We've got an integrator who sets up equipment in university materials labs, one site at a time, and they want a rotating-arm resin printer from us. That's a machine that tumbles a small closed mould about three axes in 405 nm light, so the resin spreads over the walls and sets layer by layer. Expect about ten a year. Price matters, but this is mid-range lab equipment, not a bargain product.

All three axes have to keep turning the same way for runs of up to eight hours: 5 rpm on the outermost, 15 on the middle one, 30 on the innermost. Moulds weigh up to 1 kg, and their centre of gravity can be 50 mm off. We supply the first mould. It should cast a piece at least 20 mm across and 10 mm thick, and not drip. Users must be able to take a mould out of the machine without tools. The integrator will aim the lamps by hand on site, and no lamp setting may let the moving parts hit a lamp.

It goes on a bench 1.1 m wide and 1 m deep, with a shelf 750 mm above it, and everything has to stay inside that while it runs. Two people carry it in, so keep it under 30 kg. It gets an ordinary 230 V socket and 150 W, and we don't want open mains wiring inside. There must be a stop button at the front that cuts both motion and light. The lab screens the area and hands out eye protection, so light shielding isn't our job, but nobody should get a finger caught at the motors while setting up.

---

## What eight hours of tumbling asks for

At 5 rpm, eight hours is 5 × 60 × 8 = 2,400 turns of the outer axis, so no cable can simply wind up. A 1 kg mould with its centre 50 mm off puts 9.81 × 0.05 = 0.49 N m on the inner axes. The outer axis is vertical and lifts nothing.

| Choice | Taken | Alternative | Why it loses |
|---|---|---|---|
| Leads to moving motors | two 12-way slip rings | cable loop with reversal | the axes must not reverse |
| Turntable support | ball ring, 650 mm outside | small central bearing | the mast feet stand 264 mm out, on unsupported disc |
| Arm | open fork on one mast | frame held at both ends | a second mast shades the mould and blocks the hand |
| Drives | one toothed-belt stage each | motor directly on the axis | a 40 mm long stepper holds only 0.42 N m, under 0.49 |
| Light | two lamps, about 90° apart | one lamp | the mast hides it once a turn |

## Where the axes cross

Roll and spin cross in the middle of the mould's cavity, 265 mm above the disc. The counterweight's corner sweeps the largest radius, √(250² + 30²) ≈ 252 mm. That leaves about 13 mm over the disc and 11 mm over its cross strip.

The turntable axis passes 71 mm behind the cavity. To bring it through the cavity, the mast would move back 71 mm, and its feet would stand at 246 + 71 = 317 mm, off a disc of 302 mm radius. I accept the offset: at 5 rpm it adds 0.52² × 0.071 = 0.02 m/s², nothing beside gravity. The mould's distance from each lamp does vary during a turn.

## Torque on each axis

All pulleys have 20 teeth.

| Axis | Wheel, ratio | Rated torque | Need |
|---|---|---|---|
| Turntable | 520 teeth, 26:1 | 5 N m | 13.3 kg, all taken at 0.3 m, to 0.52 rad/s in 1 s: 0.63 N m plus friction |
| Roll | 280 teeth, 14:1 | 3.8 N m | 0.49 N m, plus 4.7 kg left 20 mm out of balance, 0.92 N m: 1.4 N m |
| Spin | 120 teeth, 6:1 | 1 N m | 0.49 N m |

The motors run at only 130, 210 and 180 rpm. Roll gets a 60 mm long NEMA 17, the others 40 mm ones. A 0.36 kg steel block on the fork's other arm balances the spin motor. Each axis homes on a Hall switch and then counts steps.

## The spindle that carries the fork

Fork, inner frame and a 1 kg mould come to about 5.7 kg, or 56 N. Taken at the cavity, 225 mm ahead of the front bearing, that is 12.6 N m. Two 6005 bearings with centres 74 mm apart share it: 12.6 / 0.074 = 170 N at the rear and 226 N at the front, small for bearings rated in kilonewtons. The shaft is 25 mm with a 12.5 mm bore for the spin axis's leads. Its stress at the front bearing is 12,600 / 1,440 ≈ 9 MPa.

Both bearings sit in one bore, so one set-up aligns them. A matched pair of spacers and a lock nut set them. The spin axis has two 608 bearings, one located and one free to slide 1.2 mm.

## Holding and lighting the mould

Four 3 mm spring-steel wires reach in from the inner frame and enter the mould's horns by about 7 mm. With four thumb screws eased, each wire draws back 10 mm and the mould is free. The horns stand 27 mm either side of the middle. With the mould's centre 50 mm off to one side, the two wires there carry 9.81 × 77 / 54 / 2 = 7 N each. In bending alone, over 92 mm, that is 7 × 92 / 2.65 = 243 MPa. With the centre off at the worst angle, one wire carries 9.81 / 4 × (1 + 50 × √(1/27² + 1/42²)) = 7.9 N, or 274 MPa. Spring steel yields only above 1,000 MPa, but this load reverses as the mould tumbles, and the thumb screw's point dents the wire: its fatigue strength there has to be worked out for a chosen grade.

The cavity is 12 mm deep and 26 mm across at the parting line, tapering to 22.8 mm. Each half leaves a 1.6 mm window of clear PETG. An O-ring of 1.5 mm cord in a 1.2 mm groove is squeezed 20%.

Each lamp has a board of 405 nm LEDs, made for 45 W, on a finned sink. Its driver gives 27 V × 1.05 A = 28 W. At the board's full 1.65 A, the machine could draw 160 W at the socket, 10 W over the limit. The price is time: the same dose of light takes about 45 / 28 = 1.6 times as long. Each lamp swivels 35° and tilts 0 to 30°, and a pin in an arc slot ends each move. Both lamps can be aimed at the turntable's axis at the mould's height.

## Making ten a year

No tooling pays at this volume. Slot profile gives straight, stiff members, and its slots take nuts and cable clips anywhere.

| Pieces | Material | Process and what it asks |
|---|---|---|
| Beams, ribs, mast, fork, inner frame | 6063-T6 profile | sawn, drilled, ends tapped; square cuts |
| Deck, disc, spider, head and motor plates, lamp frames | 5052-H32, 1 to 6 mm | laser; flat outlines, holes tapped afterwards |
| Lamp housings, yokes, saddles, controller cover | 5052-H32 | laser and bend; open corners |
| Toothed wheels, leg shoes, bearing blocks | 6061-T6 | milled; round tooth grooves |
| Roll housing and spacers | 6061-T6 | turned |
| Roll and stub shafts | steel C45 | turned, seats ground |
| Counterweight | mild steel S235 | sawn, drilled |
| Posts, guards, console front, brackets, mould | PETG | filament printing; a flat face on the bed |
| Lamp clips | ASA | filament printing |
| Diffusers | acrylic | laser |
| Heat sinks | 6063-T6 | extrusion, sawn and drilled |
| Holder wires | spring steel | cut to length |

Bearings, belts, pulleys, motors, slip rings, supply, screen and stop station are bought.

## Power, leads and stopping

Mains ends at the inlet of a sealed, double-insulated 24 V, 8.3 A supply, held on the deck by two printed cradles. The controller sits on the deck's tail behind the ring, under a cover that lifts off. Roll leads pass the lower slip ring; spin leads also pass the upper one and the hollow shaft. Junction blocks on mast and fork let the modules unplug.

The corded stop station stands beside the console. It opens a relay and a transistor in series, which feed both motors and lamps.

## Building and servicing it

1. Screw beams, drive rails, turntable motor, supply and controller to the deck, then the console.
2. Fit the six posts, levelling feet and ball ring.
3. On the bench, build disc, wheel, mast, roll spindle and fork. Lower them onto two dowels, with the turntable belt hung loose under the wheel, and screw them down. Then fit the lower slip ring's pedestal from below.
4. Lay the belt on its wheel and pulley, draw the motor plate back, tighten it and fit the guard. Those screws lie behind the ring and are reached from above.
5. Bolt the inner frame into the fork.
6. Fit and aim the lamps, plug in the leads, test the stop and home the axes.

## Check against the brief

| Target | Verdict |
|---|---|
| Bench 1.1 × 1 m | met so far: about 930 × 870 mm with the stop station; the guard must fit in the 170 mm of width and 130 mm of depth left |
| 750 mm headroom | met so far: 375 + 252 = 627 mm with the fork upright; the guard's roof must fit in the 123 mm left |
| Under 30 kg | met without guard and brakes: budget 20.5 kg, summed pieces about 23.5 kg; with them to be checked, as they may add 6.5 kg at most. A guard of 0.95 × 0.8 × 0.7 m has 3.2 m² of walls and roof, in 2 mm polycarbonate 3.2 × 2.4 = 7.7 kg, so it must be light wire mesh |
| 5, 15, 30 rpm, endless | met by ratio and slip rings |
| Eight-hour runs | to be tested: slip-ring wear, lamp heat |
| 1 kg mould, 50 mm off | torque met: roll needs 1.4 of 3.8 N m, spin 0.49 of 1 N m; grip of the wires to be tested, their fatigue strength to be worked out |
| Casting 20 × 10 mm | met: 22.8 mm at the narrow end, 12 mm thick |
| No drips | to be tested |
| Resin sets layer by layer | not shown: the light reaching the cavity must be measured, and a piece cast within eight hours |
| Mould out without tools | met without guard: four thumb screws, and 10 mm of draw against 7 mm in the horns; the guard's door must open by hand too |
| Lamps clear in every setting | not shown: about 12 mm at the closest as dimensioned, but about 2 mm with all bolt play, before arm and mast bend; that bending must be worked out, and the clearance tested on each machine |
| 230 V, 150 W | met by sum: the lamps draw 1.35 A each and all else 1.8 A at most, so the 24 V side peaks at 4.5 A × 24 V = 108 W. With a supply 90% efficient that is 120 W at the socket. Brakes may add 0.5 A, which would make it 5 × 24 / 0.9 = 133 W; the running draw must be measured |
| No open mains wiring | met: mains ends at the sealed supply's inlet |
| Stop cuts motion and light | power to both: met by the circuit; motion: not met, for want of brakes; how far an unbalanced mould swings afterwards: to be tested |
| Fingers safe at the motors | all three pulleys are guarded, but the roll pulley's guard is open toward the fork, with 8 mm slots for the belt: a test finger must not reach the nip, or the guard needs a lid; not met where the roll and turntable belts meet their large wheels |
| Mid-range cost | not costed: parts and work for ten machines must be priced before release |

The model below doesn't yet have the mesh guard with its door switch, or the brakes. Two things must change, one trade-off I accept, and one clearance stays open:

- The gimbal is open, and so are the places where the roll and turntable belts meet their large wheels. Hands stay out while it runs, but care alone won't ensure that: before release, a mesh guard round gimbal and lamps, down to the bench, must close off all of these, with a door switch in the stop circuit. Still to be worked out are a mesh fine enough for its distance from the belts, a door that lets hand and mould through, and the guard's way past the console.
- There are no brakes. After a stop, an unbalanced mould can swing to its lowest point. Before release, roll and spin need brakes that grip when the power goes; room and slip-ring ways for them are still to be found, since two motors and two sensors already fill the lower ring's 12 ways.
- There are no encoders, so lost steps show only at the next homing.
- If the play of all bolt holes adds up, the right lamp's clearance could fall to about 2 mm. If bending could use that up, its stand must move outward or its swivel slot become shorter before release.

design.py (build123d, millimetres) builds the pieces and their assembly, and ends with product, the parts list, where each made piece names the folder of its shop programs. Its other words: bodies: what moves as one, the first standing still; joins: how the copies of a body hold; joints: a tree, each at 0 in the pose drawn; stops: copies that meet at the end of a range; couples: gears, screws, belts and cables; cables: drawn only; order: each copy with the way it comes from, and how far; show: about six seconds of the product at work; yearly: how many are made in a year; spec: the ratings, loads, sizes and flows of such a product; turn: leaves its place by turning; drives: what moves each axis; tools: tool points with their payload; tolerances: datums, sizes and fits that matter, by piece. Part 1 of 4:

FILE: design.py
"""Rotating-arm resin printer: a three-axis gimbal that tumbles a mould between two 405 nm flood lamps."""

from collections import namedtuple
from functools import cache
from math import acos, asin, atan2, cos, degrees, hypot, pi, radians, sin, tan

from build123d import *


# ---------------------------------------------------------------- pose
TURN, ROLL, SPIN = -2, 23.5, 15

# ---------------------------------------------------------------- standard faces
CLEAR = {3: 3.4, 4: 4.5, 5: 5.5, 6: 6.6, 8: 9}  # clearance holes, ISO 273 medium
PITCH = {3: 0.5, 4: 0.7, 5: 0.8, 6: 1, 8: 1.25}
PILOT = {2.9: 2.3, 4.2: 3.3}  # for thread-forming screws
SINK = {3: 6.7, 5: 11.2}  # heads of ISO 10642
EDGE_BREAK, THIN_BREAK = 0.3, 0.2  # cut edges that a hand meets are chamfered (less on 1 mm sheet and flanges), or tumbled
CELL, LIP, CORE_D, PROFILE_R = 20, 1.6, 4.2, 1.5  # 20 series profile, slot 6
SLOT = [(-3.1, 11), (-3.1, 8.4), (-5.5, 8.4), (-5.5, 6.5), (-2.9, 3.9), (2.9, 3.9), (5.5, 6.5), (5.5, 8.4), (3.1, 8.4), (3.1, 11)]
VOID = [(6.1, -2.9), (6.1, 2.9), (2.9, 6.1), (2.9, 8.2), (-2.9, 8.2), (-2.9, 6.1),
        (-6.1, 2.9), (-6.1, -2.9), (-2.9, -6.1), (-2.9, -8.2), (2.9, -8.2), (2.9, -6.1)]
END_TAP = 15  # thread in a profile's core
NEMA_S, NEMA_P, NEMA_PILOT, NEMA_SHAFT, NEMA_D, NEMA_FLAT = 42.3, 31, 22, 24, 5, 2  # NEMA 17
SHORT_MOTOR, LONG_MOTOR, TENSION = 40, 60, 8  # body lengths; travel of a motor in its slots
BELT_PITCH, BELT_LAND, BELT_BACK, BELT_TOOTH = 2, 0.25, 0.38, 0.7  # GT2
GROOVE_D, GROOVE_SINK = 1.3, 0.12  # a wheel's round groove, and how far its centre lies under the tips
PULLEY_TEETH, PULLEY_HUB, PULLEY_D = 20, 7, 16
WIDE_BELT, NARROW_BELT = 10, 6
B6005, B608 = (25, 32, 47, 12), (8, 12.5, 22, 7)  # bore, inner ring, outside, width
SLIP_BODY, SLIP_LENGTH, SLIP_FLANGE, SLIP_FLANGE_T, SLIP_PCD, SLIP_ROTOR, SLIP_NOSE = 22, 26, 44.5, 2.4, 35, 7.8, 9  # 12-way capsule
HALL_L, HALL_W, HALL_T, HALL_P = 26, 11, 3, 18
MAGNET_D, MAGNET_T = 6, 3
SLEEVE, SLEEVE_SEAT, SLEEVE_GRIP = (7, 13, 26), 12.5, 7  # silicone tube that couples a slip ring's rotor, free between its two grips
CLINCH = {4: (5.4, 7.9, 2), 6: (8.7, 11, 4)}  # clinch nuts: shank, body, height
P_CLIP_T, P_CLIP_W, P_CLIP_LEGS, P_CLIP_REACH = 1.2, 10, 2.6, 8  # cable clip: band, both legs, from the cable's side to the screw
GUARD_W, GUARD_TOWER, GUARD_Y, GUARD_H, GUARD_EAR, GUARD_FLOOR, GUARD_ROOM = 54, 36, (-8, 28), 20, 3.2, 2, 10
GUARD_GAP, GUARD_SPREAD, GUARD_TIP, GUARD_SCREWS = 8, 33.5, 6, [(-23, -2), (23, -2), (0, 22)]  # the belt's two ways out
HOOD_WALL, HOOD_LID, HOOD_GAP = 2.4, 2, 6  # belt covers

# ---------------------------------------------------------------- base
FOOT_H, DECK_Z, DECK_T = 13, 17, 3
FLOOR = DECK_Z + DECK_T
BEAM_X, BEAM_FRONT, BEAM_REAR, CROSS_BEAM_L = 65, -332, 220, 580
DECK_SIDE = [(173, BEAM_FRONT), (173, -296), (204, -268), (204, -205), (288, -176), (320, -110), (300, -64),
             (300, 150), (336, 250), (336, 316), (270, 316)]
DECK_REAR = [(270, 436), (60, 436), (60, 266), (-222, 266)]  # its tail carries the controller, outside the ring
DECK_WINDOWS = [(0, -205, 76, 200), (0, 125, 76, 160), (180, -20, 170, 190), (153, 148, 116, 110), (-180, -68, 170, 94),
                (-140, -185, 90, 104), (140, -185, 90, 104), (-133, 32, 76, 70), (165, 380, 120, 76)]  # x, y, width, depth
BEAM_SCREWS = [(s * (BEAM_X + side * CELL / 2), y) for s in (1, -1) for side, y in ((-1, -300), (1, -130), (-1, 40), (1, 195))]
CROSS_SCREWS = [(s * x, BEAM_REAR + y) for s in (1, -1) for x, y in ((160, 30), (55, 10))]
RING_R, RING_SPLIT, RING_BORE, RING_Z, RING_T = 325, 306, 289, 94, 12  # turntable bearing
POST_R, POST_ANGLES = 316, (-121, -59, -155, -25, 145, 35)
POST_IN, POST_OUT, POST_W, POST_FOOT_W, POST_FOOT_T, POST_SCREW_Y = -8, 15, 30, 64, 6, 25
POST_MID = (POST_IN + POST_OUT) / 2
CAP_W, CAP_T = 44, 6
SUPPLY_AT, SUPPLY_ANGLE, SUPPLY_SIZE = (-197, 103), 45, (170, 80, 35)  # beside the wheel, its inlet toward the rim
CRADLE_L, CRADLE_WALL, CRADLE_LIP, CRADLE_EAR, CRADLE_FIT = 16, 3, 12, 13, 0.3
BOARD_AT, BOARD_SIZE, BOARD_HOLES, BOARD_STANDOFF = (165, 380), (150, 100, 1.6), (140, 90), 12
SOCKETS = {"stop": (-58, 42), "screen": (-46, 42), "slip ring": (-22, 42), "motor": (8, 42), "sensor": (24, 42), "switch": (38, 42),
           "supply": (52, 42), "fan": (-2, -42), "right lamp": (36, -42), "left lamp": (54, -42)}
VH_PITCH, PH_PITCH = 3.96, 2  # JST plugs of the switch and of the fan
COVER_SPAN, COVER_W, COVER_H, COVER_EAR, COVER_T = 164, 100, 39, 16, 1.5
FAN_AT, FAN_S, FAN_T, FAN_P, FAN_BORE = (-24, -14), 40, 10, 32, 37
STOP_AT, STOP_BOX, STOP_SPLIT, STOP_WALL, STOP_GLAND = (310, -375), (68, 68, 53), 27, 2.5, 27  # on the bench, beside the console
DRIVE_PLATE, DRIVE_SCREWS, DRIVE_RAIL_L = (88, 60, 3), (68, 40), 196  # the plate slides on two rails behind the ring
DRIVE_HOOD_R, DRIVE_HOOD_L, DRIVE_HOOD_H, DRIVE_HOOD_P = 11, 44, 24.6, 40
PEDESTAL_D, PEDESTAL_P, PEDESTAL_T, TABLE_SENSOR_R, SENSOR_POST_H = 20, 36, 3, 50, 38

# ---------------------------------------------------------------- console
CONSOLE_Z, CONSOLE_W, BEZEL_W, SEAM, PANEL_T = 16, 346, 192, 0.4, 2
CONSOLE_DEPTH, CONSOLE_H, BROW_DEPTH, BROW_H, CONSOLE_WALL, BROW_WALL = 58, 128, 24, 116, 2.4, 8
WING_W = (CONSOLE_W - BEZEL_W) / 2 - SEAM
WING_X = (CONSOLE_W - WING_W) / 2
FACE_LEAN = degrees(atan2(CONSOLE_DEPTH - BROW_DEPTH, BROW_H))
BROW_SLOPE = degrees(atan2(CONSOLE_H - BROW_H, BROW_DEPTH))
BROW_L, BROW_SCREWS, BROW_SCREW_Y = hypot(CONSOLE_H - BROW_H, BROW_DEPTH), (-118, -58, 58, 118), 13
BOSS_IN, BOSS_Z, WING_BOSS_Z = 6.5, (34, 104), 18
PEG_D, PEG_IN, PEG_Z, BEZEL_SEAM_Y = 3, 18, 123.4, 112
SCREEN_Y, SCREEN_WINDOW, SCREEN_BOARD, SCREEN_HOLES, SCREEN_GLASS = 60, (84, 52), (116, 68), (108, 60), (96, 58, 5)
SWITCH_Y, SWITCH_RIM, SWITCH_CUT, SWITCH_DEPTH, SWITCH_TAB = 57, (25, 31), (22, 28.7), 17, 9
PANEL_PORTS, GROMMET_HOLE = [(-WING_X, 39), (20, 35)], 19  # the plugs pass the grommets

# ---------------------------------------------------------------- lamps
LAMP_W, LAMP_H, LAMP_D, LAMP_T = 292, 198, 32, 1.5
PANE_H, PANE_T, FRAME_T, WINDOW, WINDOW_UP = 204, 2, 1, (266, 148, 18), 8
CLIP_X, CLIP_W, CLIP_LIP, CLIP_T, CLIP_BACK, CLIP_SCREW = 92, 62, 20, 3, 16, 10
LED_BOARD, LED_GRID, LED_SCREWS = (220, 120, 1.6), (8, 4), (144, 90)
SINK_W, SINK_L, SINK_BASE, FIN_H, FIN_T, FINS, FIN_P = 182, 120, 4, 16, 2, 16, 12
DRIVER_X, DRIVER_SIZE, DRIVER_P, LAMP_PORT_Y = -124, (24, 56, 27), 66, 66
RELIEF_HOLE, RELIEF_FLATS = 10, 9  # strain relief bushing for a 5 mm cable
YOKE_W, YOKE_T, YOKE_R, YOKE_DROP, PIVOT_WASHER = 30, 5, 6, 131, 1.6
YOKE_SPAN = LAMP_W + 2 * PIVOT_WASHER
PAD_W, PAD_T, PAD_ENDS, UPRIGHT_L, UPRIGHT_X, UPRIGHT_CLIP_Z = 24, 6, (-31, 36), 104, 35, 55
SWIVEL, SWIVEL_PIN_R, TILT, TILT_PIN_R = 35, 22, 30, 20  # how far a lamp can be aimed, and where its stop pins stand
PIN_HEAD, PIN_SLOT = 7, 7.5  # the head of an M4 cap screw, in an arc slot of the yoke
LAMP_FOOT, LAMP_FOOT_T = [(225, BEAM_REAR), (322, BEAM_REAR), (322, 305), (262, 305), (225, 260)], 4
LAMP_FOOT_SCREWS = [(x, BEAM_REAR + y) for x in (240, 275) for y in (10, 30)]
Lamp = namedtuple("Lamp", "x y swivel tilt cells start end")  # where it stands and looks, and its arm
LEFT_LAMP, RIGHT_LAMP = Lamp(-322, 262, 32, 28, 1, -22, 118), Lamp(264, 300, -10, 0, 2, -140, 190)

# ---------------------------------------------------------------- turntable
DISC_R, DISC_T = 302, 4
DISC_Z = RING_Z + RING_T
TOP = DISC_Z + DISC_T
RING_SCREW_R, RING_SCREW_ANGLES, DOWEL_D, DOWEL_L = 294.5, range(48, 408, 60), 5, 16
SCRIBE_R, SCRIBE_DEPTH, RING_GROOVE_R = 285, 0.4, 320  # fine 90 degree vee lines round the disc and the outer ring
SPARE_HOLES = [(-85, -205, 8), (-45, -99, 5), (-32, -210, 5), (-9, -213, 5), (-4, -141, 4),
               (-149, 34, 5), (-188, 95, 4), (-188, -119, 4), (-148, -164, 4), (-215, -163, 4)]
STRIP_ANGLE, STRIP_L, STRIP_W, STRIP_T, STRIP_SCREWS = 138, 604, 28, 2, (209, 78, -40, -209)
RIB_X, RIB_Y, RIB_SCREWS = 73, (-245, 272), (-225, 160)
TABLE_TEETH, TABLE_BELT, TABLE_RIM = 520, 680, 160  # wheel and belt teeth
WHEEL_T, WHEEL_FLANGE, WHEEL_FLANGE_T, WHEEL_SPACER, WHEEL_SPACER_D, SPOKE_W, WHEEL_BOSS_D = 12, 2, 1, 8, 10, 10, 16
WHEEL_Z = DISC_Z - CELL - 1 - WHEEL_SPACER - WHEEL_T  # under a rib, a washer and a spacer
TABLE_BELT_Z = WHEEL_Z + (WHEEL_T + WHEEL_FLANGE_T) / 2
HUB_FLANGE, HUB_FLANGE_T, HUB_D, HUB_PILOT, HUB_BORE, HUB_SLOT = 45, 10, 28, 26, SLIP_BODY + 0.2, 14

# ---------------------------------------------------------------- mast and roll axis
AXIS_Z = 375  # the fork turns all round above the disc
LEG_X, LEG_Y, LEG_LEAN, LEG_L, LEG_START = 96, 246, 17, 210, 9.5
LEG_HEAD_BOLTS, LEG_FOOT_BOLTS = (143, 195), (17, 36)
SHOE, SHOE_R, SHOE_SOCKET, SHOE_WALL, SHOE_FIT = (70, 52, 6), 8, 45, 4, 0.2
CHEEK_T, CHEEK_GAP, CHEEK_R, SHOE_SLOT = 5, 20.2, 8.5, 30
SHOE_SCREWS = [(RIB_X - LEG_X, -20.5), (RIB_X - LEG_X, 20.5), (LEG_X - RIB_X + 3, 0)]
SHOE_SLEEVE = 8  # metal sleeves carry the bolts' load through the printed shoe
HEAD_T, HEAD_R, HEAD_DROP, HEAD_FOOT = 6, 48, 135, 72
HEAD_Y = LEG_Y - CELL / 2 - HEAD_T
COLUMN_Y, COLUMN_L, COLUMN_BOLTS, COLUMN_EAR = HEAD_Y - CELL / 2, 215, (-112, -62), 34
MAST_PORT, JUNCTION_Z, JUNCTION_P, JUNCTION_W, JUNCTION_H, JUNCTION_PLUG = (20, 250), -92, 36, 16, 14, (4.5, 11)
HOUSING_L, HOUSING_D, HOUSING_FLANGE, HOUSING_FLANGE_T, HOUSING_PILOT, HOUSING_LIP_D = 82, 64, 92, 10, 56, 42
HOUSING_END = 0.2 - HEAD_T  # the pilot passes the head plate, so that the lock nut stands out behind it
HOUSING_LIP, SEAT_L, SEAT_RELIEF = HOUSING_END + 1.5, 14, 0.2
HOUSING_PCD, HOUSING_FRONT_PCD, CUP_P = 78, 55.5, 72
HOUSING_Y = HEAD_Y - HOUSING_L
FRONT_T, ROLL_SENSOR_R = 4, 75
SHAFT_FLANGE, SHAFT_FLANGE_T, SHAFT_PILOT, SHAFT_PCD, SHAFT_NECK, SHAFT_SHOULDER, SHAFT_TAIL = 54, 8, 20, 39, 31, 18, 11
SHAFT_MOUTH, MOUTH_DEPTH, MOUTH_CONE = 16, 3, 3  # counterbores for the fork's grommet and for the free length of the rotor's sleeve
END_PLAY, SEAT_LIMITS = 0.2, [0, 0.011]  # the roll bearings' float; their seats on the shaft, from nominal to the top of k5
BEARING_SPAN = HOUSING_L - HOUSING_LIP - END_PLAY
SHAFT_Y = HOUSING_Y - SHAFT_SHOULDER - SHAFT_FLANGE_T  # face of the flange
CUP_DEPTH, CUP_FLOOR, CUP_D, CUP_GRIP = 14, 7, 60, 19.5
ROLL_TEETH, ROLL_BELT, ROLL_RING_BORE, ROLL_RING_W, ROLL_RING_RIM, ROLL_BELT_IN = 280, 320, 63, 13.5, 1.5, 8
ROLL_WEB, ROLL_POCKET, ROLL_POCKET_ARC = 4, (65, 84), 332  # the back of the ring is hollow, except at its magnet
SPIDER_T, SPIDER_R, SPIDER_ARM, SPIDER_ANGLES, SPIDER_BOLT_X = 5, 85, 20, (60, 120, 240, 300), 45
RING_SCREW_GROUP = [(r, t) for r in (69.5, 79.5) for t in (-5, 5)]

# ---------------------------------------------------------------- fork and spin axis
FORK_BACK, FORK_IN, FORK_TIP, FORK_RISE = 168, 200, -25, 10
FORK_OUT = FORK_IN + CELL
FORK_HOLE, FORK_JUNCTION_X = 14, 90
CENTRE_Y = SHAFT_Y - SPIDER_T - CELL - FORK_BACK  # where the roll and spin axes cross
FORK_SLOTS = (FORK_RISE - CELL / 2, FORK_RISE + CELL / 2)
BLOCK_T, BLOCK_BOLTS, BLOCK_BORE, BLOCK_FLOAT = 12, (22, 54), 17, 1.2
RETAINER_T, RETAINER_P = 2, 33
WEIGHT, WEIGHT_Y = (30, 40, 40), 100
SPIN_TEETH, SPIN_BELT, SPIN_MOTOR_ANGLE, SPIN_WEB, SPIN_SENSOR_R, FLAG_H = 120, 140, 18, 3.6, 38, 9
SPIN_RIM, SPIN_HOOD_R, SPIN_HOOD_Z, SPIN_HOOD_SCREWS = 5, 13.5, (2.2, 15), [(29, 38), (54, -7)]
STUB_FLANGE, STUB_FLANGE_T, STUB_NECK, STUB_PILOT, STUB_PCD = 40, 6, 12, 8, 30

# ---------------------------------------------------------------- inner frame, holder and mould
FRAME_X, FRAME_Y = 166, 135  # half sizes outside
CORNER_LEG, CORNER_BLOCK, CORNER_SCREW, CORNER_H = 48, 15, 38, 20
SADDLE_X, SADDLE_L, SADDLE_T, SADDLE_DROP, SADDLE_TOP, SADDLE_TAB, SADDLE_REACH = 86, 100, 3, 23, 22, 44, 34
SADDLE_HOLES = [(x, z) for x in (-42, -25, 25, 42) for z in (-CELL / 2, CELL / 2)]
CLAMP_SCREWS = [(x, y) for x in (-15, 0, 15) for y in (7.5, 14.5)]
CLAMP_BASE, CLAMP_Y, CLAMP_TOP, WIRE_Z, WIRE_D, WIRE_TAIL, WIRE_SEAT, THUMB_L = 3, 27, 36.6, 30, 3, 23, 2, 6
WIRE_STOP, WIRE_STOP_AT, WIRE_DRAW = (2.5, 6, 8), (-33, 13.5), 10  # rubber sleeves each side of a clamp; a wire is drawn back to free the mould
CAVITY_D, CAVITY_DEPTH, MOULD_WINDOW = 26, 6, 1.6  # the cavity lies where the roll and spin axes cross
MOULD_X, MOULD_Y, MOULD_T, MOULD_SCREW_X = 27, (-19, 44), CAVITY_DEPTH + MOULD_WINDOW, 22  # it parts on z = 0
MOULD_PIN_D, MOULD_PIN_H, MOULD_PINS = 3, 2, [(-21, -12), (21, 30)]
SEAL, SEAL_GROOVE = (29, 1.5), (28.8, 33, 1.2)  # O-ring: bore and cord; its groove: inside, outside, depth
HORN_Y, HORN_Z, HORN_R = 42, 4, 5.5


# ================================================================ helpers
X, Y, Z = Vector(1, 0, 0), Vector(0, 1, 0), Vector(0, 0, 1)
LOW, HIGH = (Align.CENTER, Align.CENTER, Align.MIN), (Align.CENTER, Align.CENTER, Align.MAX)
FLIP = Rot(180, 0, 0)
Bore = namedtuple("Bore", "at along d depth thread sink blind", defaults=(0, 0, False))  # a drilled hole; thread: its tapped length


def at(x, y, z, axis=Z, side=None):
    """A place whose z points along axis, and whose x along side."""
    return Location(Plane(origin=(x, y, z), z_dir=axis, x_dir=side))


def polar(r, angle):
    return r * cos(radians(angle)), r * sin(radians(angle))


def grid(across, along):
    return [(i * across / 2, j * along / 2) for i in (-1, 1) for j in (-1, 1)]


def xy(place):
    return place.position.X, place.position.Y


def block(xs, ys, zs, mode=Mode.ADD):
    """A box between two values on each axis."""
    with Locations((min(xs), min(ys), min(zs))):
        Box(*(abs(b - a) for a, b in (xs, ys, zs)), align=Align.MIN, mode=mode)


def peg(places, d, low, high, mode=Mode.ADD):
    """Upright cylinders from low to high."""
    with Locations(*[(x, y, low) for x, y in places]):
        Cylinder(d / 2, high - low, align=LOW, mode=mode)


def pocket(places, d, low, high):
    peg(places, d, low, high, Mode.SUBTRACT)


def drill(bores):
    """Drills, taps and countersinks. A thread is drawn at its major diameter."""
    for b in bores:
        with Locations(at(*b.at, -b.along)):
            if b.sink:
                CounterSinkHole(b.d / 2, b.sink / 2, b.depth, 90)
            else:
                Cylinder(b.d / 2, b.thread or b.depth, align=HIGH, mode=Mode.SUBTRACT)
            if 0 < b.thread < b.depth:
                Cylinder((b.d - PITCH[b.d]) / 2, b.depth, align=HIGH, mode=Mode.SUBTRACT)
            if b.blind:  # the drill's point
                with Locations((0, 0, -b.depth)):
                    Cone(0, b.d / 2, 0.3 * b.d, align=HIGH, mode=Mode.SUBTRACT)


def tapped(places, d, top, length, blind=False):
    return [Bore((x, y, top), -Z, d, length + 4 * PITCH[d] * blind, length) for x, y in places]


def countersunk(places, d, top, length):
    return [Bore((x, y, top), -Z, CLEAR[d], length, sink=SINK[d]) for x, y in places]


def circles(places, d):
    """Round holes in the sketch at hand."""
    with Locations(*places):
        Circle(d / 2, mode=Mode.SUBTRACT)


def motor_slots(x, y, angle):
    """NEMA 17 face, slotted along angle to tension the belt."""
    with Locations((x, y)):
        SlotCenterToCenter(TENSION, NEMA_PILOT + 1, angle, mode=Mode.SUBTRACT)
        with GridLocations(NEMA_P, NEMA_P, 2, 2):
            SlotCenterToCenter(TENSION, CLEAR[3], angle, mode=Mode.SUBTRACT)


def turned(points):
    """The half section (r, z) of a turned piece."""
    with BuildSketch(Plane.XZ) as section:
        Polygon(*points, align=None)
    return section.sketch


def folded(points, thickness, radius):
    """The section of bent sheet, along the middle line given."""
    with BuildSketch() as section:
        with BuildLine():
            FilletPolyline(*points, radius=radius + thickness / 2)
            offset(amount=thickness / 2, kind=Kind.INTERSECTION)
        make_face()
    return section.sketch


def pitch_r(teeth):
    return teeth * BELT_PITCH / (2 * pi)


def tip_r(teeth):
    return pitch_r(teeth) - BELT_LAND


def grooves(teeth):
    return [polar(tip_r(teeth) - GROOVE_SINK, 360 * k / teeth) for k in range(teeth)]


def toothed(teeth):
    """The outline of a GT2 wheel, with a round groove on +x."""
    tip, pitch = tip_r(teeth), 360 / teeth
    middle = tip - GROOVE_SINK
    half = degrees(acos((tip ** 2 + middle ** 2 - (GROOVE_D / 2) ** 2) / (2 * tip * middle)))
    with BuildSketch() as outline:
        with BuildLine():
            add([Edge.make_three_point_arc(*arc) for a in [k * pitch for k in range(teeth)] for arc in (
                (polar(tip, a - half), polar(middle - GROOVE_D / 2, a), polar(tip, a + half)),
                (polar(tip, a + half), polar(tip, a + pitch / 2), polar(tip, a + pitch - half)))])
        make_face()
    return outline.sketch


def root_d(teeth):
    return 2 * tip_r(teeth) - 3


def tooth_band(teeth, low, high):
    """The teeth of a wheel, round a blank of root_d."""
    with BuildSketch(Plane.XY.offset(low)) as band:
        add(toothed(teeth))
        circles([(0, 0)], root_d(teeth) - 1)
    with BuildPart() as rim:
        extrude(band.sketch, amount=high - low, dir=Z)
    return rim.part


def arc_slot(r, middle, sweep, width):
    """A slot round the origin."""
    with BuildSketch() as slot:
        SlotArc(Edge.make_three_point_arc(*[polar(r, middle + k * sweep / 2) for k in (-1, 0, 1)]), width)
    return slot.sketch


def wedge(r, spread, length):
    """The room of a pulley at the origin and of both strands of its belt, which leave toward +y."""
    x, y = polar(r, -spread)
    side = [(x, y), (x + (length - y) * tan(radians(spread)), length)]
    with BuildSketch() as room:
        Circle(r)
        Polygon(*side, *[(-x, y) for x, y in reversed(side)], align=None)
    return room.sketch


def strand_angle(teeth, c):
    return degrees(asin((pitch_r(teeth) - pitch_r(PULLEY_TEETH)) / c))


def centres(teeth, belt):
    """The distance from a wheel to its motor, for an endless belt of so many teeth."""
    big, small, c = pitch_r(teeth), pitch_r(PULLEY_TEETH), belt * BELT_PITCH / 2
    for _ in range(30):
        a = asin((big - small) / c)
        c -= (2 * c * cos(a) + big * (pi + 2 * a) + small * (pi - 2 * a) - belt * BELT_PITCH) / (2 * cos(a))
    return c


TABLE_C, ROLL_C, SPIN_C = centres(TABLE_TEETH, TABLE_BELT), centres(ROLL_TEETH, ROLL_BELT), centres(SPIN_TEETH, SPIN_BELT)
SPIN_MOTOR = polar(SPIN_C, SPIN_MOTOR_ANGLE)  # ahead of and above the spin axis
NEMA_HOLES = grid(NEMA_P, NEMA_P)
SLIP_HOLES = [polar(SLIP_PCD / 2, a) for a in (30, 150, 270)]
HALL_HOLES = [(-HALL_P / 2, 0), (HALL_P / 2, 0)]

# The frames of the links
TABLE = Rot(0, 0, TURN)
HEAD = TABLE * at(0, HEAD_Y, AXIS_Z, -Y, X)  # front of the head plate; z toward the fork, y up
FORK = TABLE * Pos(0, CENTRE_Y, AXIS_Z) * Rot(0, -ROLL, 0)
FRAME = FORK * Rot(SPIN, 0, 0)
POSTS = [Rot(0, 0, a) * Pos(POST_R, 0, FLOOR) for a in POST_ANGLES]
SUPPLY = Pos(*SUPPLY_AT, FLOOR) * Rot(0, 0, SUPPLY_ANGLE)
CRADLES = [SUPPLY * Rot(0, 0, a) * Pos(SUPPLY_SIZE[0] / 2 + CRADLE_FIT, 0) for a in (0, 180)]
BAY = Pos(*BOARD_AT, FLOOR) * Rot(0, 0, 180)  # the deck under the controller
STANDS = [Pos(lamp.x, lamp.y, FLOOR) * Rot(0, 0, lamp.swivel) for lamp in (LEFT_LAMP, RIGHT_LAMP)]


# ================================================================ slot profiles
Cut = namedtuple("Cut", "cells length bores")  # sawn from 20 x 20 or 20 x 40, along z, the long side along x


def cores(cells):
    return [0] if cells == 1 else [-CELL / 2, CELL / 2]


def end_taps(cells, z, way):
    return [Bore((x, 0, z), way, 5, END_TAP + 4, END_TAP) for x in cores(cells)]


def cross_holes(xs, zs, d=CLEAR[5]):
    return [Bore((x, CELL / 2, z), -Y, d, CELL) for x in xs for z in zs]


def edge_holes(cells, zs):
    return [Bore((cells * CELL / 2, 0, z), -X, CLEAR[5], cells * CELL) for z in zs]


def lamp_arm(lamp):
    return Cut(lamp.cells, lamp.end - lamp.start, edge_holes(lamp.cells, [UPRIGHT_X + x - lamp.start for x in cores(2)]))


ARM_L, RAIL_L = FORK_BACK - FORK_TIP, 2 * (FRAME_X - CELL)
CUTS = {
    "Base beam": Cut(2, BEAM_REAR - BEAM_FRONT, end_taps(2, 0, Z)),
    "Cross beam": Cut(2, CROSS_BEAM_L, []),
    "Drive rail": Cut(1, DRIVE_RAIL_L, cross_holes([0], [CELL + y for y in cores(2)])),
    "Lamp upright": Cut(2, UPRIGHT_L, end_taps(2, 0, Z) + end_taps(2, UPRIGHT_L, -Z)),
    "Left lamp arm": lamp_arm(LEFT_LAMP),
    "Right lamp arm": lamp_arm(RIGHT_LAMP),
    "Disc rib": Cut(1, RIB_Y[1] - RIB_Y[0], cross_holes([0], [y - RIB_Y[0] for y in (-RIB_X, RIB_X)])),
    "Mast leg": Cut(1, LEG_L, cross_holes([0], LEG_HEAD_BOLTS + LEG_FOOT_BOLTS)),
    "Mast column": Cut(1, COLUMN_L, end_taps(1, 0, Z) + cross_holes([0], [AXIS_Z - TOP + z for z in COLUMN_BOLTS])),
    "Fork beam": Cut(2, 2 * FORK_OUT, cross_holes(cores(2), [FORK_OUT + s * x for s in (-1, 1) for x in (SPIDER_BOLT_X, FORK_IN + CELL / 2)])
                     + cross_holes([-FORK_RISE], [FORK_OUT], FORK_HOLE)),
    "Fork arm": Cut(2, ARM_L, end_taps(2, ARM_L, -Z) + cross_holes(cores(2), [y - FORK_TIP for y in BLOCK_BOLTS])),
    "Frame rail": Cut(2, RAIL_L, end_taps(2, 0, Z) + end_taps(2, RAIL_L, -Z)),
    "Frame end": Cut(2, 2 * FRAME_Y, cross_holes(cores(2), [FRAME_Y + s * y for s in (-1, 1) for y in (CELL / 2, FRAME_Y - CELL / 2)])
                     + cross_holes([0], [FRAME_Y], STUB_PILOT)),
}


@cache
def profile_section(cells):
    with BuildSketch() as section:
        RectangleRounded(cells * CELL, CELL, PROFILE_R)
        middles = cores(cells)
        faces = [(x, a) for x in middles for a in (0, 180)] + [(middles[0], 90), (middles[-1], 270)]
        with Locations(*[Pos(x, 0) * Rot(0, 0, a) for x, a in faces]):
            Polygon(*SLOT, align=None, mode=Mode.SUBTRACT)
        circles([(x, 0) for x in middles], CORE_D)
        if cells == 2:
            Polygon(*VOID, align=None, mode=Mode.SUBTRACT)
    return section.sketch


def profile(name):
    cut = CUTS[name]
    with BuildPart() as bar:
        extrude(profile_section(cut.cells), amount=cut.length, dir=Z)
        drill(cut.bores)
    return bar.part


def make_base_beam():
    return profile("Base beam")


def make_cross_beam():
    return profile("Cross beam")


def make_drive_rail():
    return profile("Drive rail")


def make_lamp_upright():
    return profile("Lamp upright")


def make_left_lamp_arm():
    return profile("Left lamp arm")


def make_right_lamp_arm():
    return profile("Right lamp arm")


def make_disc_rib():
    return profile("Disc rib")


def make_mast_leg():
    return profile("Mast leg")


def make_mast_column():
    return profile("Mast column")


def make_fork_beam():
    return profile("Fork beam")


def make_fork_arm():
    return profile("Fork arm")


def make_frame_rail():
    return profile("Frame rail")


def make_frame_end():
    return profile("Frame end")


# ================================================================ base
POST_SCREWS = [(POST_MID, s * POST_SCREW_Y) for s in (-1, 1)]
COVER_SCREWS = grid(COVER_SPAN + COVER_EAR + 4, COVER_W - 30)
CRADLE_SIDE = SUPPLY_SIZE[1] / 2 + CRADLE_FIT + CRADLE_WALL
CRADLE_SCREWS = [(CRADLE_WALL - CRADLE_L / 2, s * (CRADLE_SIDE + CRADLE_EAR / 2)) for s in (-1, 1)]
PEDESTAL_SCREWS = [(s * PEDESTAL_P / 2, 0) for s in (-1, 1)]
SENSOR_POST_SCREWS = [(x, -TABLE_SENSOR_R) for x, _ in HALL_HOLES]


def on(frames, points):
    """Where points of these frames fall on the deck."""
    return [xy(frame * Pos(*p)) for frame in frames for p in points]


def lamp_foot_holes(hand):
    """Four screws go into the cross beam, two into the upright. hand: -1 on the left, 1 on the right."""
    return [(hand * x, y) for x, y in LAMP_FOOT_SCREWS] + on([STANDS[hand > 0]], [(UPRIGHT_X + x, 0) for x in cores(2)])


DECK_NUTS = on([BAY], COVER_SCREWS) + on(CRADLES, CRADLE_SCREWS)
DECK_BORES = ([Bore((x, y, DECK_T), -Z, CLINCH[4][0], DECK_T) for x, y in DECK_NUTS + PEDESTAL_SCREWS]
              + [Bore((x, y, DECK_T), -Z, 4.2, DECK_T) for x, y in on([BAY], grid(*BOARD_HOLES))])


def make_deck():
    with BuildPart() as deck:
        with BuildSketch() as plan:
            Polygon(*DECK_SIDE, *DECK_REAR, *[(-x, y) for x, y in reversed(DECK_SIDE)], align=None)
            fillet(plan.vertices(), 8)
            for x, y, w, d in DECK_WINDOWS:
                with Locations((x, y)):
                    RectangleRounded(w, d, 5, mode=Mode.SUBTRACT)
            circles(on(POSTS, [(POST_MID, 0)]), CLEAR[8])
            circles(BEAM_SCREWS + CROSS_SCREWS + on(POSTS, POST_SCREWS) + lamp_foot_holes(-1) + lamp_foot_holes(1), CLEAR[5])
            circles(SENSOR_POST_SCREWS, CLEAR[4])
            circles([(0, 0)], PEDESTAL_D + 1)
        extrude(amount=DECK_T)
        drill(DECK_BORES)
    return deck.part


def lamp_foot(hand):
    """Lies under the deck, and ties a lamp's upright to the cross beam."""
    with BuildPart() as foot:
        with BuildSketch() as plan:
            Polygon(*[(hand * x, y) for x, y in LAMP_FOOT[::hand]], align=None)
            fillet(plan.vertices(), 6)
            circles(lamp_foot_holes(hand), CLEAR[5])
        extrude(amount=LAMP_FOOT_T)
    return foot.part


def make_left_lamp_foot():
    return lamp_foot(-1)


def make_right_lamp_foot():
    return lamp_foot(1)


def make_rim_post():
    """Carries the outer ring; x points outward. The nut of the levelling foot is trapped in its base."""
    seat = RING_Z - FLOOR
    with BuildPart() as post:
        with BuildSketch():
            with Locations((POST_MID, 0)):
                RectangleRounded(POST_OUT - POST_IN, POST_FOOT_W, 5)
        extrude(amount=POST_FOOT_T)
        with BuildSketch():
            with Locations((POST_MID, 0)):
                RectangleRounded(POST_OUT - POST_IN, POST_W, 3)
        extrude(amount=seat + RING_T - 0.6)
        block((POST_IN, RING_R - POST_R + 0.2), (-POST_W, POST_W), (seat, seat + RING_T), Mode.SUBTRACT)
        with BuildSketch(Plane.XY.offset(POST_FOOT_T + 6)):  # flutes down the flanks
            with Locations((POST_MID, -POST_W / 2 - 2), (POST_MID, POST_W / 2 + 2)):
                Circle(4)
        extrude(amount=seat, mode=Mode.SUBTRACT)
        with BuildSketch() as trap:
            with Locations((POST_MID, 0)):
                RegularPolygon(13.3 / 2, 6, major_radius=False, rotation=30)
        extrude(amount=7, mode=Mode.SUBTRACT)
        extrude(Pos(0, 0, 7) * trap.sketch, amount=4, taper=40, mode=Mode.SUBTRACT)
        pocket([(POST_MID, 0)], CLEAR[8], 0, 28)
        pocket(POST_SCREWS, CLEAR[5], 0, POST_FOOT_T)
        pocket([(0, 0)], 6, seat - 9, seat)  # M5 heat-set insert
    return post.part


def make_post_cap():
    with BuildPart() as cap:
        with BuildSketch():
            with Locations((POST_MID, 0)):
                RectangleRounded(POST_OUT - POST_IN, CAP_W, 2)
        extrude(amount=CAP_T)
        chamfer(cap.edges().group_by(Axis.Z)[-1], 0.8)
        for s in (-1, 1):  # cheeks that key it to the post
            block((RING_R - POST_R + 0.2, POST_OUT), (s * (POST_W / 2 + 0.3), s * (CAP_W / 2 - 2)), (-CAP_T, 0))
        pocket([(0, 0)], CLEAR[5], 0, CAP_T)
    return cap.part


def make_supply_cradle():
    """Holds one end of the sealed supply down. That end lies on x = 0, and its inlet or cord stays free between the lips."""
    _, width, tall = SUPPLY_SIZE
    length = (CRADLE_WALL - CRADLE_L, CRADLE_WALL)
    with BuildPart() as cradle:
        block(length, (-CRADLE_SIDE, CRADLE_SIDE), (0, tall + CRADLE_WALL))
        chamfer(cradle.edges().filter_by(Axis.X).group_by(Axis.Z)[-1], 1.5)
        block(length, (-CRADLE_SIDE - CRADLE_EAR, CRADLE_SIDE + CRADLE_EAR), (0, CRADLE_WALL))
        block((-CRADLE_L, 0), (CRADLE_WALL - CRADLE_SIDE, CRADLE_SIDE - CRADLE_WALL), (0, tall), Mode.SUBTRACT)
        block(length, (CRADLE_LIP - width / 2, width / 2 - CRADLE_LIP), (0, tall), Mode.SUBTRACT)
        pocket(CRADLE_SCREWS, CLEAR[4], 0, CRADLE_WALL)
    return cradle.part


FAN_SCREWS = [(FAN_AT[0] + x, FAN_AT[1] + y) for x, y in grid(FAN_P, FAN_P)]


def make_controller_cover():
    half, ear, mid = COVER_SPAN / 2 + COVER_T / 2, COVER_SPAN / 2 + COVER_T + COVER_EAR, COVER_T / 2
    line = [(-ear, mid), (-half, mid), (-half, COVER_H - mid), (half, COVER_H - mid), (half, mid), (ear, mid)]
    with BuildPart() as cover:
        extrude(Plane.XZ * folded(line, COVER_T, COVER_T), amount=COVER_W / 2, both=True)
        for s in (-1, 1):
            block((s * ear, s * (ear + COVER_T)), (-COVER_W, COVER_W), (0, COVER_T), Mode.SUBTRACT)
        pocket(COVER_SCREWS, CLEAR[4], 0, COVER_T)
        pocket([FAN_AT], FAN_BORE, COVER_H - COVER_T, COVER_H)
        pocket(FAN_SCREWS, CLEAR[3], COVER_H - COVER_T, COVER_H)
    return cover.part


def make_controller_board():
    with BuildPart() as board:
        with BuildSketch():
            Rectangle(*BOARD_SIZE[:2])
            circles(grid(*BOARD_HOLES), 3.2)
        extrude(amount=BOARD_SIZE[2])
    return board.part


DRIVE_HOOD_SCREWS = [(s * DRIVE_HOOD_P / 2, 0) for s in (-1, 1)]
DRIVE_BORES = tapped(DRIVE_HOOD_SCREWS, 3, DRIVE_PLATE[2], DRIVE_PLATE[2]) + countersunk(NEMA_HOLES, 3, DRIVE_PLATE[2], DRIVE_PLATE[2])


def make_drive_plate():
    """Carries the turntable's motor. It is drawn back along its rails to tension the belt; its four screws lie open, behind the ring."""
    with BuildPart() as plate:
        with BuildSketch():
            RectangleRounded(*DRIVE_PLATE[:2], 5)
            circles(grid(*DRIVE_SCREWS), CLEAR[5])
            circles([(0, 0)], NEMA_PILOT + 0.3)
        extrude(amount=DRIVE_PLATE[2])
        drill(DRIVE_BORES)
    return plate.part


def make_turntable_belt_guard():
    """Drops over the pulley and both nips once the belt is tight. The wheel lies toward +y."""
    spread, under = strand_angle(TABLE_TEETH, TABLE_C), DRIVE_HOOD_H - HOOD_LID
    with BuildPart() as guard:
        extrude(wedge(DRIVE_HOOD_R + HOOD_WALL, spread, DRIVE_HOOD_L), amount=DRIVE_HOOD_H)
        with BuildSketch():
            SlotCenterToCenter(DRIVE_HOOD_P, 9)
            circles(DRIVE_HOOD_SCREWS, CLEAR[3])
        extrude(amount=GUARD_EAR)
        extrude(wedge(DRIVE_HOOD_R, spread, DRIVE_HOOD_L - HOOD_WALL), amount=under, mode=Mode.SUBTRACT)
        with BuildSketch():  # the belt's two ways out
            with Locations(*[Rot(0, 0, -s * spread) * Pos(s * pitch_r(PULLEY_TEETH), 0) for s in (-1, 1)]):
                Rectangle(HOOD_GAP, 2 * DRIVE_HOOD_L, align=(Align.CENTER, Align.MIN))
        extrude(amount=under - 5, mode=Mode.SUBTRACT)
    return guard.part


def make_pulley_guard():
    """Keeps fingers out of both nips of the roll motor's pulley. The wheel lies toward +y; the belt drops in from above."""
    near, far = GUARD_Y
    with BuildPart() as guard:
        for width, tall in ((GUARD_W, GUARD_EAR), (GUARD_TOWER, GUARD_H)):
            with BuildSketch():
                with Locations((0, (near + far) / 2)):
                    RectangleRounded(width, far - near, 2)
                with Locations((0, -TENSION / 2)):
                    Circle(GUARD_ROOM + 3)
            extrude(amount=tall)
        with BuildSketch():
            SlotCenterToCenter(TENSION, 2 * GUARD_ROOM, 90)
            with Locations(*[(s * NEMA_P / 2, NEMA_P / 2) for s in (-1, 1)]):  # wells for the motor's screws
                SlotCenterToCenter(TENSION, 7, 90)
        extrude(amount=GUARD_H, mode=Mode.SUBTRACT)
        with BuildSketch(Plane.XY.offset(GUARD_FLOOR)):
            with Locations(*[Rot(0, 0, -s * GUARD_SPREAD) * Pos(s * pitch_r(PULLEY_TEETH), 0) for s in (-1, 1)]):
                Rectangle(GUARD_GAP, GUARD_W, align=(Align.CENTER, Align.MIN))
        extrude(amount=GUARD_H, mode=Mode.SUBTRACT)
        for s in (-1, 1):  # blunts the tips of the wall
            block((s * (GUARD_TOWER / 2 - 2), s * GUARD_TOWER / 2), (GUARD_TIP, GUARD_TIP + 3), (GUARD_EAR, GUARD_H), Mode.SUBTRACT)
        pocket(GUARD_SCREWS, CLEAR[3], 0, GUARD_EAR)
        pocket(GUARD_SCREWS[2:], 6.5, GUARD_EAR, GUARD_H)
    return guard.part


SLEEVE_FOOT = WHEEL_Z - SLIP_FLANGE_T - SLIP_NOSE + SLEEVE_GRIP - SLEEVE[2]  # lower end of the sleeve under the turntable


def make_slip_ring_pedestal():
    """Goes up through the deck from below, over the end of the rotor's sleeve. The leads lie into its slit, so no plug is threaded."""
    seat, mouth = SLEEVE_FOOT - DECK_Z, SLEEVE_FOOT - DECK_Z + SLEEVE_GRIP
    with BuildPart() as pedestal:
        with BuildSketch():
            Circle(PEDESTAL_D / 2 + 3)
            SlotCenterToCenter(PEDESTAL_P, 13)
            circles(PEDESTAL_SCREWS, CLEAR[4])
        extrude(amount=-PEDESTAL_T)
        revolve(turned([(0, 0), (PEDESTAL_D / 2, 0), (PEDESTAL_D / 2, mouth + 3), (SLEEVE_SEAT / 2 + 2, mouth + 3),
                        (SLEEVE_SEAT / 2, mouth), (SLEEVE_SEAT / 2, seat), (0, seat)]), Axis.Z)
        block((-3, 3), (-3, PEDESTAL_D), (2, mouth + 3), Mode.SUBTRACT)
    return pedestal.part


def make_sensor_post():
    with BuildPart() as post:
        with BuildSketch():
            RectangleRounded(HALL_L + 2, HALL_W + 2, 3)
        extrude(amount=SENSOR_POST_H)
        pocket(HALL_HOLES, PILOT[2.9], SENSOR_POST_H - 9, SENSOR_POST_H)
        pocket(HALL_HOLES, PILOT[4.2], 0, 12)
    return post.part


# ================================================================ console
FACE = Pos(0, -CONSOLE_DEPTH, 0) * Rot(90 - FACE_LEAN, 0, 0)  # lower edge of the sloping face: y up the face, z out of it
BROW = Pos(0, -BROW_DEPTH, BROW_H) * Rot(BROW_SLOPE, 0, 0)  # front edge of the top
UPRIGHT = FACE.inverse()  # the console's own axes, seen from its face


def console_bosses(width):
    """A wing has one lower screw, in its middle, where a driver passes the rim post."""
    low, high = ([(s * (width / 2 - BOSS_IN), z) for s in (-1, 1)] for z in BOSS_Z)
    return high + (low if width == BEZEL_W else [(0, WING_BOSS_Z)])


def console_pegs(width):
    return [(s * (width / 2 - PEG_IN), PEG_Z) for s in (-1, 1)]


def console_shell(width, brow_screws):
    """One section, open at the back; its face lies on z = 0."""
    side = Plane(UPRIGHT * Plane.YZ.location)
    with BuildSketch(side) as outline:
        Polygon((0, 0), (0, CONSOLE_H), (-BROW_DEPTH, BROW_H), (-CONSOLE_DEPTH, 0), align=None)
    with BuildPart() as room:
        with BuildSketch(side):
            Polygon((0, CONSOLE_WALL), (0, CONSOLE_H), (-CONSOLE_DEPTH, CONSOLE_H), (-CONSOLE_DEPTH, CONSOLE_WALL), align=None)
        extrude(amount=width / 2 - CONSOLE_WALL, both=True)
        split(bisect_by=Plane.XY.offset(-CONSOLE_WALL), keep=Keep.BOTTOM)
        split(bisect_by=Plane(UPRIGHT * BROW).offset(-BROW_WALL), keep=Keep.BOTTOM)
        with Locations(*[UPRIGHT * at(x, 0, z, Y) for x, z in console_bosses(width)]):
            Cylinder(5, CONSOLE_DEPTH, align=HIGH, mode=Mode.SUBTRACT)
    with BuildPart() as shell:
        extrude(outline.sketch, amount=width / 2, both=True)
        chamfer(shell.faces().sort_by(Axis.Z)[-1].edges().filter_by(Axis.Y), 0.6)
        add(room.part, mode=Mode.SUBTRACT)
        with Locations(*[UPRIGHT * at(x, 0, z, Y) for x, z in console_bosses(width)]):
            Cylinder(PILOT[4.2] / 2, 13, align=HIGH, mode=Mode.SUBTRACT)
        with Locations(*[UPRIGHT * at(x, 0, z, Y) for x, z in console_pegs(width)]):  # they place it on the back panel
            Cone(PEG_D / 2, PEG_D / 2 - 0.3, PANEL_T, align=LOW)
        with Locations(*[UPRIGHT * BROW * Pos(x, BROW_SCREW_Y, 0) for x in brow_screws]):
            Cylinder(PILOT[2.9] / 2, BROW_WALL, align=HIGH, mode=Mode.SUBTRACT)
    return shell.part


SCREEN_SCREWS = [(x, SCREEN_Y + y) for x, y in grid(*SCREEN_HOLES)]
SCREEN_BACK = CONSOLE_WALL + 0.2 + SCREEN_GLASS[2]  # the screen's board, behind the face


def make_console_bezel():
    with BuildPart() as bezel:
        add(console_shell(BEZEL_W, BROW_SCREWS[1:3]))
        with BuildSketch(Plane.XY.offset(-CONSOLE_WALL)):
            with Locations((0, SCREEN_Y)):
                Rectangle(*SCREEN_WINDOW)
        extrude(amount=CONSOLE_WALL, taper=-30, mode=Mode.SUBTRACT)
        block((-BEZEL_W, BEZEL_W), (BEZEL_SEAM_Y - 0.4, BEZEL_SEAM_Y + 0.4), (-0.6, 0), Mode.SUBTRACT)  # seam under the brow
        peg(SCREEN_SCREWS, 8, -SCREEN_BACK, -1)
        pocket(SCREEN_SCREWS, 4, -SCREEN_BACK, -2)  # M3 heat-set inserts
    return bezel.part


def make_left_wing():
    with BuildPart() as wing:
        add(console_shell(WING_W, [BROW_SCREWS[0] + WING_X]))
        with Locations((0, SWITCH_Y, 0)):
            Box(*SWITCH_CUT, CONSOLE_WALL, align=HIGH, mode=Mode.SUBTRACT)
    return wing.part


def make_right_wing():
    return console_shell(WING_W, [BROW_SCREWS[-1] - WING_X])


def make_console_top():
    with BuildPart() as top:
        with BuildSketch():
            with Locations((0, BROW_L / 2)):
                RectangleRounded(CONSOLE_W, BROW_L, 1)
            circles([(x, BROW_SCREW_Y) for x in BROW_SCREWS], CLEAR[3])
        extrude(amount=PANEL_T)
    return top.part


SECTIONS = [(-WING_X, WING_W), (0, BEZEL_W), (WING_X, WING_W)]
SECTION_SCREWS, SECTION_PEGS = ([(middle + x, z) for middle, width in SECTIONS for x, z in places(width)] for places in (console_bosses, console_pegs))
PANEL_SCREWS = [(s * BEAM_X + x, FLOOR + CELL / 2 - CONSOLE_Z) for s in (-1, 1) for x in cores(2)]


def make_console_back():
    with BuildPart() as panel:
        with BuildSketch():
            with Locations((0, CONSOLE_H / 2)):
                RectangleRounded(CONSOLE_W, CONSOLE_H, 1)
            circles(SECTION_SCREWS, CLEAR[4])
            circles(SECTION_PEGS, PEG_D + 0.5)
            circles(PANEL_SCREWS, CLEAR[5])
            circles(PANEL_PORTS, GROMMET_HOLE)
        extrude(amount=PANEL_T)
    return panel.part


# ================================================================ lamps; the back of the housing lies on z = 0, the light goes to +z
DRIVER_SCREWS = [(DRIVER_X, s * DRIVER_P / 2) for s in (-1, 1)]
CLIP_PLACES = [Rot(0, 0, a) * Pos(x, LAMP_H / 2, LAMP_D) for a in (0, 180) for x in (-CLIP_X, CLIP_X)]
PIVOT_HOLE, LAMP_RELIEF = CLINCH[6][0], 2 * LAMP_T + 0.5  # for an M6 clinch nut; the walls stop this short of the corners
TILT_PIN = polar(TILT_PIN_R, 180 + TILT / 2)  # from the pivot, in the side wall: up the lamp, and toward the light
SWIVEL_PINS = [polar(SWIVEL_PIN_R, 180 + s * SWIVEL / 2) for s in (1, -1)]  # for the left lamp, and for the right one
PAD_BOLT = UPRIGHT_X - CELL / 2
PAD_BORES = tapped(SWIVEL_PINS, 4, PAD_T, PAD_T) + countersunk([(PAD_BOLT, 0)], 5, PAD_T, PAD_T)


def lamp_port():
    with BuildSketch() as port:
        with Locations((DRIVER_X, LAMP_PORT_Y)):
            Circle(RELIEF_HOLE / 2)
            Rectangle(2 * RELIEF_HOLE, RELIEF_FLATS, mode=Mode.INTERSECT)
    return port.sketch


def make_lamp_housing():
    mid = LAMP_T / 2
    with BuildPart() as housing:
        for plane, half, across in ((Plane.XZ, LAMP_W / 2 - mid, LAMP_H), (Plane.YZ, LAMP_H / 2 - mid, LAMP_W)):
            line = [(-half, LAMP_D), (-half, mid), (half, mid), (half, LAMP_D)]
            extrude(plane * folded(line, LAMP_T, LAMP_T), amount=across / 2 - LAMP_RELIEF, both=True)
        split(bisect_by=Plane.XY.offset(LAMP_D), keep=Keep.BOTTOM)
        pocket(grid(*LED_SCREWS) + DRIVER_SCREWS, CLEAR[3], 0, LAMP_T)
        extrude(lamp_port(), amount=LAMP_T, mode=Mode.SUBTRACT)
        drill([Bore((-LAMP_W / 2, 0, LAMP_D / 2), X, PIVOT_HOLE, LAMP_W),
               Bore((LAMP_W / 2, TILT_PIN[0], LAMP_D / 2 + TILT_PIN[1]), -X, CLINCH[4][0], LAMP_T)])
        drill([Bore((x, -LAMP_H / 2, LAMP_D - CLIP_SCREW), Y, PILOT[2.9], LAMP_H) for x in (-CLIP_X, CLIP_X)])
    return housing.part


def pane_outline():
    """Notched for the clips, which hold it sideways."""
    with BuildSketch() as outline:
        RectangleRounded(LAMP_W, PANE_H, 2)
        with GridLocations(2 * CLIP_X, PANE_H, 2, 2):
            Rectangle(CLIP_W + 0.8, PANE_H - LAMP_H + 0.8, mode=Mode.SUBTRACT)
    return outline.sketch


def make_diffuser():
    with BuildPart() as pane:
        extrude(pane_outline(), amount=PANE_T)
    return pane.part

def make_lamp_frame():
    with BuildPart() as frame:
        with BuildSketch():
            add(pane_outline())
            with Locations((0, WINDOW_UP)):
                RectangleRounded(*WINDOW, mode=Mode.SUBTRACT)
        extrude(amount=FRAME_T)
    return frame.part


def make_lamp_clip():
    front = PANE_T + FRAME_T
    with BuildPart() as clip:
        with BuildSketch(Plane.YZ):
            Polygon((0, -CLIP_BACK), (CLIP_T, -CLIP_BACK), (CLIP_T, front + 2),
                    (CLIP_T - CLIP_LIP, front + 2), (CLIP_T - CLIP_LIP, front), (0, front), align=None)
        extrude(amount=CLIP_W / 2, both=True)
        drill([Bore((0, CLIP_T, -CLIP_SCREW), -Y, CLEAR[3], CLIP_T)])
    return clip.part


SINK_BORES = [Bore((x, y, 0), -Z, 3, SINK_BASE, SINK_BASE) for x, y in grid(*LED_SCREWS)]


def sink_section():
    with BuildSketch() as section:
        with Locations((0, -SINK_BASE / 2)):
            Rectangle(SINK_W, SINK_BASE)
        with Locations((0, -SINK_BASE - FIN_H / 2)):
            with GridLocations(FIN_P, 0, FINS, 1):
                Rectangle(FIN_T, FIN_H)
    return section.sketch


def make_heat_sink():
    with BuildPart() as sink:
        extrude(Plane.XZ * sink_section(), amount=SINK_L / 2, both=True)
        drill(SINK_BORES)
    return sink.part


def make_lamp_yoke():
    """Its two arc slots end the swivel and the tilt before a lamp reaches what the gimbal sweeps."""
    half, mid = YOKE_SPAN / 2 + YOKE_T / 2, YOKE_T / 2
    with BuildPart() as yoke:
        extrude(Plane.XZ * folded([(-half, YOKE_DROP + YOKE_W), (-half, mid), (half, mid), (half, YOKE_DROP + YOKE_W)], YOKE_T, YOKE_R),
                amount=YOKE_W / 2, both=True)
        with BuildSketch(Plane.YZ):
            SlotCenterToCenter(2 * YOKE_DROP, YOKE_W, 90)
            circles([(0, YOKE_DROP)], CLEAR[6])
        extrude(amount=YOKE_SPAN, both=True, mode=Mode.INTERSECT)
        pocket([(0, 0)], CLEAR[5], 0, YOKE_T)
        extrude(arc_slot(SWIVEL_PIN_R, 180, SWIVEL, PIN_SLOT), amount=YOKE_T, dir=Z, mode=Mode.SUBTRACT)
        extrude(at(YOKE_SPAN / 2, 0, YOKE_DROP, X, Z) * arc_slot(TILT_PIN_R, 180, TILT, PIN_SLOT), amount=YOKE_T, dir=X, mode=Mode.SUBTRACT)
    return yoke.part


def make_swivel_pad():
    """Bolted down through the arm, so that the lamp can't slide off when its knob is eased."""
    with BuildPart() as pad:
        with BuildSketch():
            with Locations((sum(PAD_ENDS) / 2, 0)):
                RectangleRounded(PAD_ENDS[1] - PAD_ENDS[0], PAD_W, 4)
            circles([(0, 0)], CLEAR[5])
        extrude(amount=PAD_T)
        drill(PAD_BORES)
    return pad.part


# ================================================================ turntable
RING_SCREWS = [polar(RING_SCREW_R, a) for a in RING_SCREW_ANGLES]
STRIP_PLACES = [polar(s, STRIP_ANGLE) for s in STRIP_SCREWS]
WHEEL_SCREWS, WHEEL_SUNK = [(RIB_X, RIB_X), (-RIB_X, -RIB_X)], [(-RIB_X, RIB_X), (RIB_X, -RIB_X)]  # two of them lie under the strip
RIB_PLACES = [(s * RIB_X, y) for s in (1, -1) for y in RIB_SCREWS]
SHOES = [Pos(s * LEG_X, LEG_Y, TOP) * Rot(0, 0, a) for s, a in ((1, 0), (-1, 180))]
COLUMN_SCREWS = [(s * COLUMN_EAR, COLUMN_Y) for s in (-1, 1)]
DOWELS = [(0, s * RING_SCREW_R) for s in (1, -1)]
DISC_BORES = countersunk(WHEEL_SUNK + RIB_PLACES, 5, DISC_T, DISC_T)


def make_disc():
    with BuildPart() as disc:
        with BuildSketch():
            Circle(DISC_R)
            circles([(0, 0)], HUB_PILOT + 0.3)
            circles(RING_SCREWS, CLEAR[6])  # roomy for their M5 screws, since the dowels place the disc
            circles(STRIP_PLACES + WHEEL_SCREWS + on(SHOES, SHOE_SCREWS) + COLUMN_SCREWS + [(0, COLUMN_Y)], CLEAR[5])
            circles([MAST_PORT], GROMMET_HOLE)
            circles(DOWELS[:1], DOWEL_D + 0.2)
            with Locations(DOWELS[1]):
                SlotCenterToCenter(2, DOWEL_D + 0.2, 90, mode=Mode.SUBTRACT)
            for x, y, d in SPARE_HOLES:
                circles([(x, y)], d)
        extrude(amount=DISC_T)
        chamfer(disc.edges().filter_by(GeomType.CIRCLE).group_by(SortBy.RADIUS)[-1], EDGE_BREAK)
        revolve(turned([(SCRIBE_R - SCRIBE_DEPTH, DISC_T), (SCRIBE_R, DISC_T - SCRIBE_DEPTH), (SCRIBE_R + SCRIBE_DEPTH, DISC_T)]), Axis.Z, mode=Mode.SUBTRACT)
        drill(DISC_BORES)
    return disc.part


def make_cross_strip():
    with BuildPart() as strip:
        with BuildSketch():
            RectangleRounded(STRIP_L, STRIP_W, 2)
            circles([(s, 0) for s in STRIP_SCREWS], CLEAR[5])
        extrude(amount=STRIP_T)
    return strip.part


WHEEL_MAGNET = polar(TABLE_SENSOR_R, -45)
WHEEL_BORES = (tapped(WHEEL_SCREWS + WHEEL_SUNK, 5, WHEEL_T, WHEEL_T) + [Bore((x, -y, WHEEL_T), -Z, CLEAR[3], WHEEL_T) for x, y in SLIP_HOLES]
               + [Bore((*WHEEL_MAGNET, 0), Z, MAGNET_D + 0.2, MAGNET_T, blind=True)])


@cache
def wheel_windows():
    with BuildSketch() as windows:
        Circle(TABLE_RIM)
        for a in (45, 135):
            Rectangle(3 * TABLE_RIM, SPOKE_W, a, mode=Mode.SUBTRACT)
        circles([(0, 0)], SLIP_FLANGE + 4)
        circles(WHEEL_SCREWS + WHEEL_SUNK, WHEEL_BOSS_D)
        fillet(windows.vertices(), 6)
    return windows.sketch


def make_turntable_wheel():
    """GT2 wheel under the disc. Its teeth are cut in one set-up with its bore, which takes the lower slip ring."""
    with BuildPart() as wheel:
        peg([(0, 0)], 2 * (tip_r(TABLE_TEETH) + WHEEL_FLANGE), 0, WHEEL_FLANGE_T)
        chamfer(wheel.edges().filter_by(GeomType.CIRCLE), THIN_BREAK)
        peg([(0, 0)], root_d(TABLE_TEETH), 0, WHEEL_T)
        extrude(wheel_windows(), amount=WHEEL_T, dir=Z, mode=Mode.SUBTRACT)
        pocket([(0, 0)], HUB_BORE, 0, WHEEL_T)
        drill(WHEEL_BORES)
        add(tooth_band(TABLE_TEETH, WHEEL_FLANGE_T, WHEEL_T))
    return wheel.part


def make_wheel_hub():
    """Centres the wheel and the slip ring in the disc. It stands on the wheel; the leads leave by its slot."""
    under = DISC_Z - WHEEL_Z - WHEEL_T
    with BuildPart() as hub:
        peg([(0, 0)], HUB_FLANGE, 0, HUB_FLANGE_T)
        peg([(0, 0)], HUB_D, 0, under - 2)
        peg([(0, 0)], HUB_PILOT, 0, under + DISC_T - 0.6)
        chamfer(hub.edges().group_by(Axis.Z)[-1], 0.8)
        pocket([(0, 0)], HUB_BORE, 0, 2 * under)
        block((-HUB_SLOT / 2, HUB_SLOT / 2), (0, HUB_D), (SLIP_LENGTH - WHEEL_T, 2 * under), Mode.SUBTRACT)
        pocket([(x, -y) for x, y in SLIP_HOLES], PILOT[2.9], 0, HUB_FLANGE_T)
    return hub.part
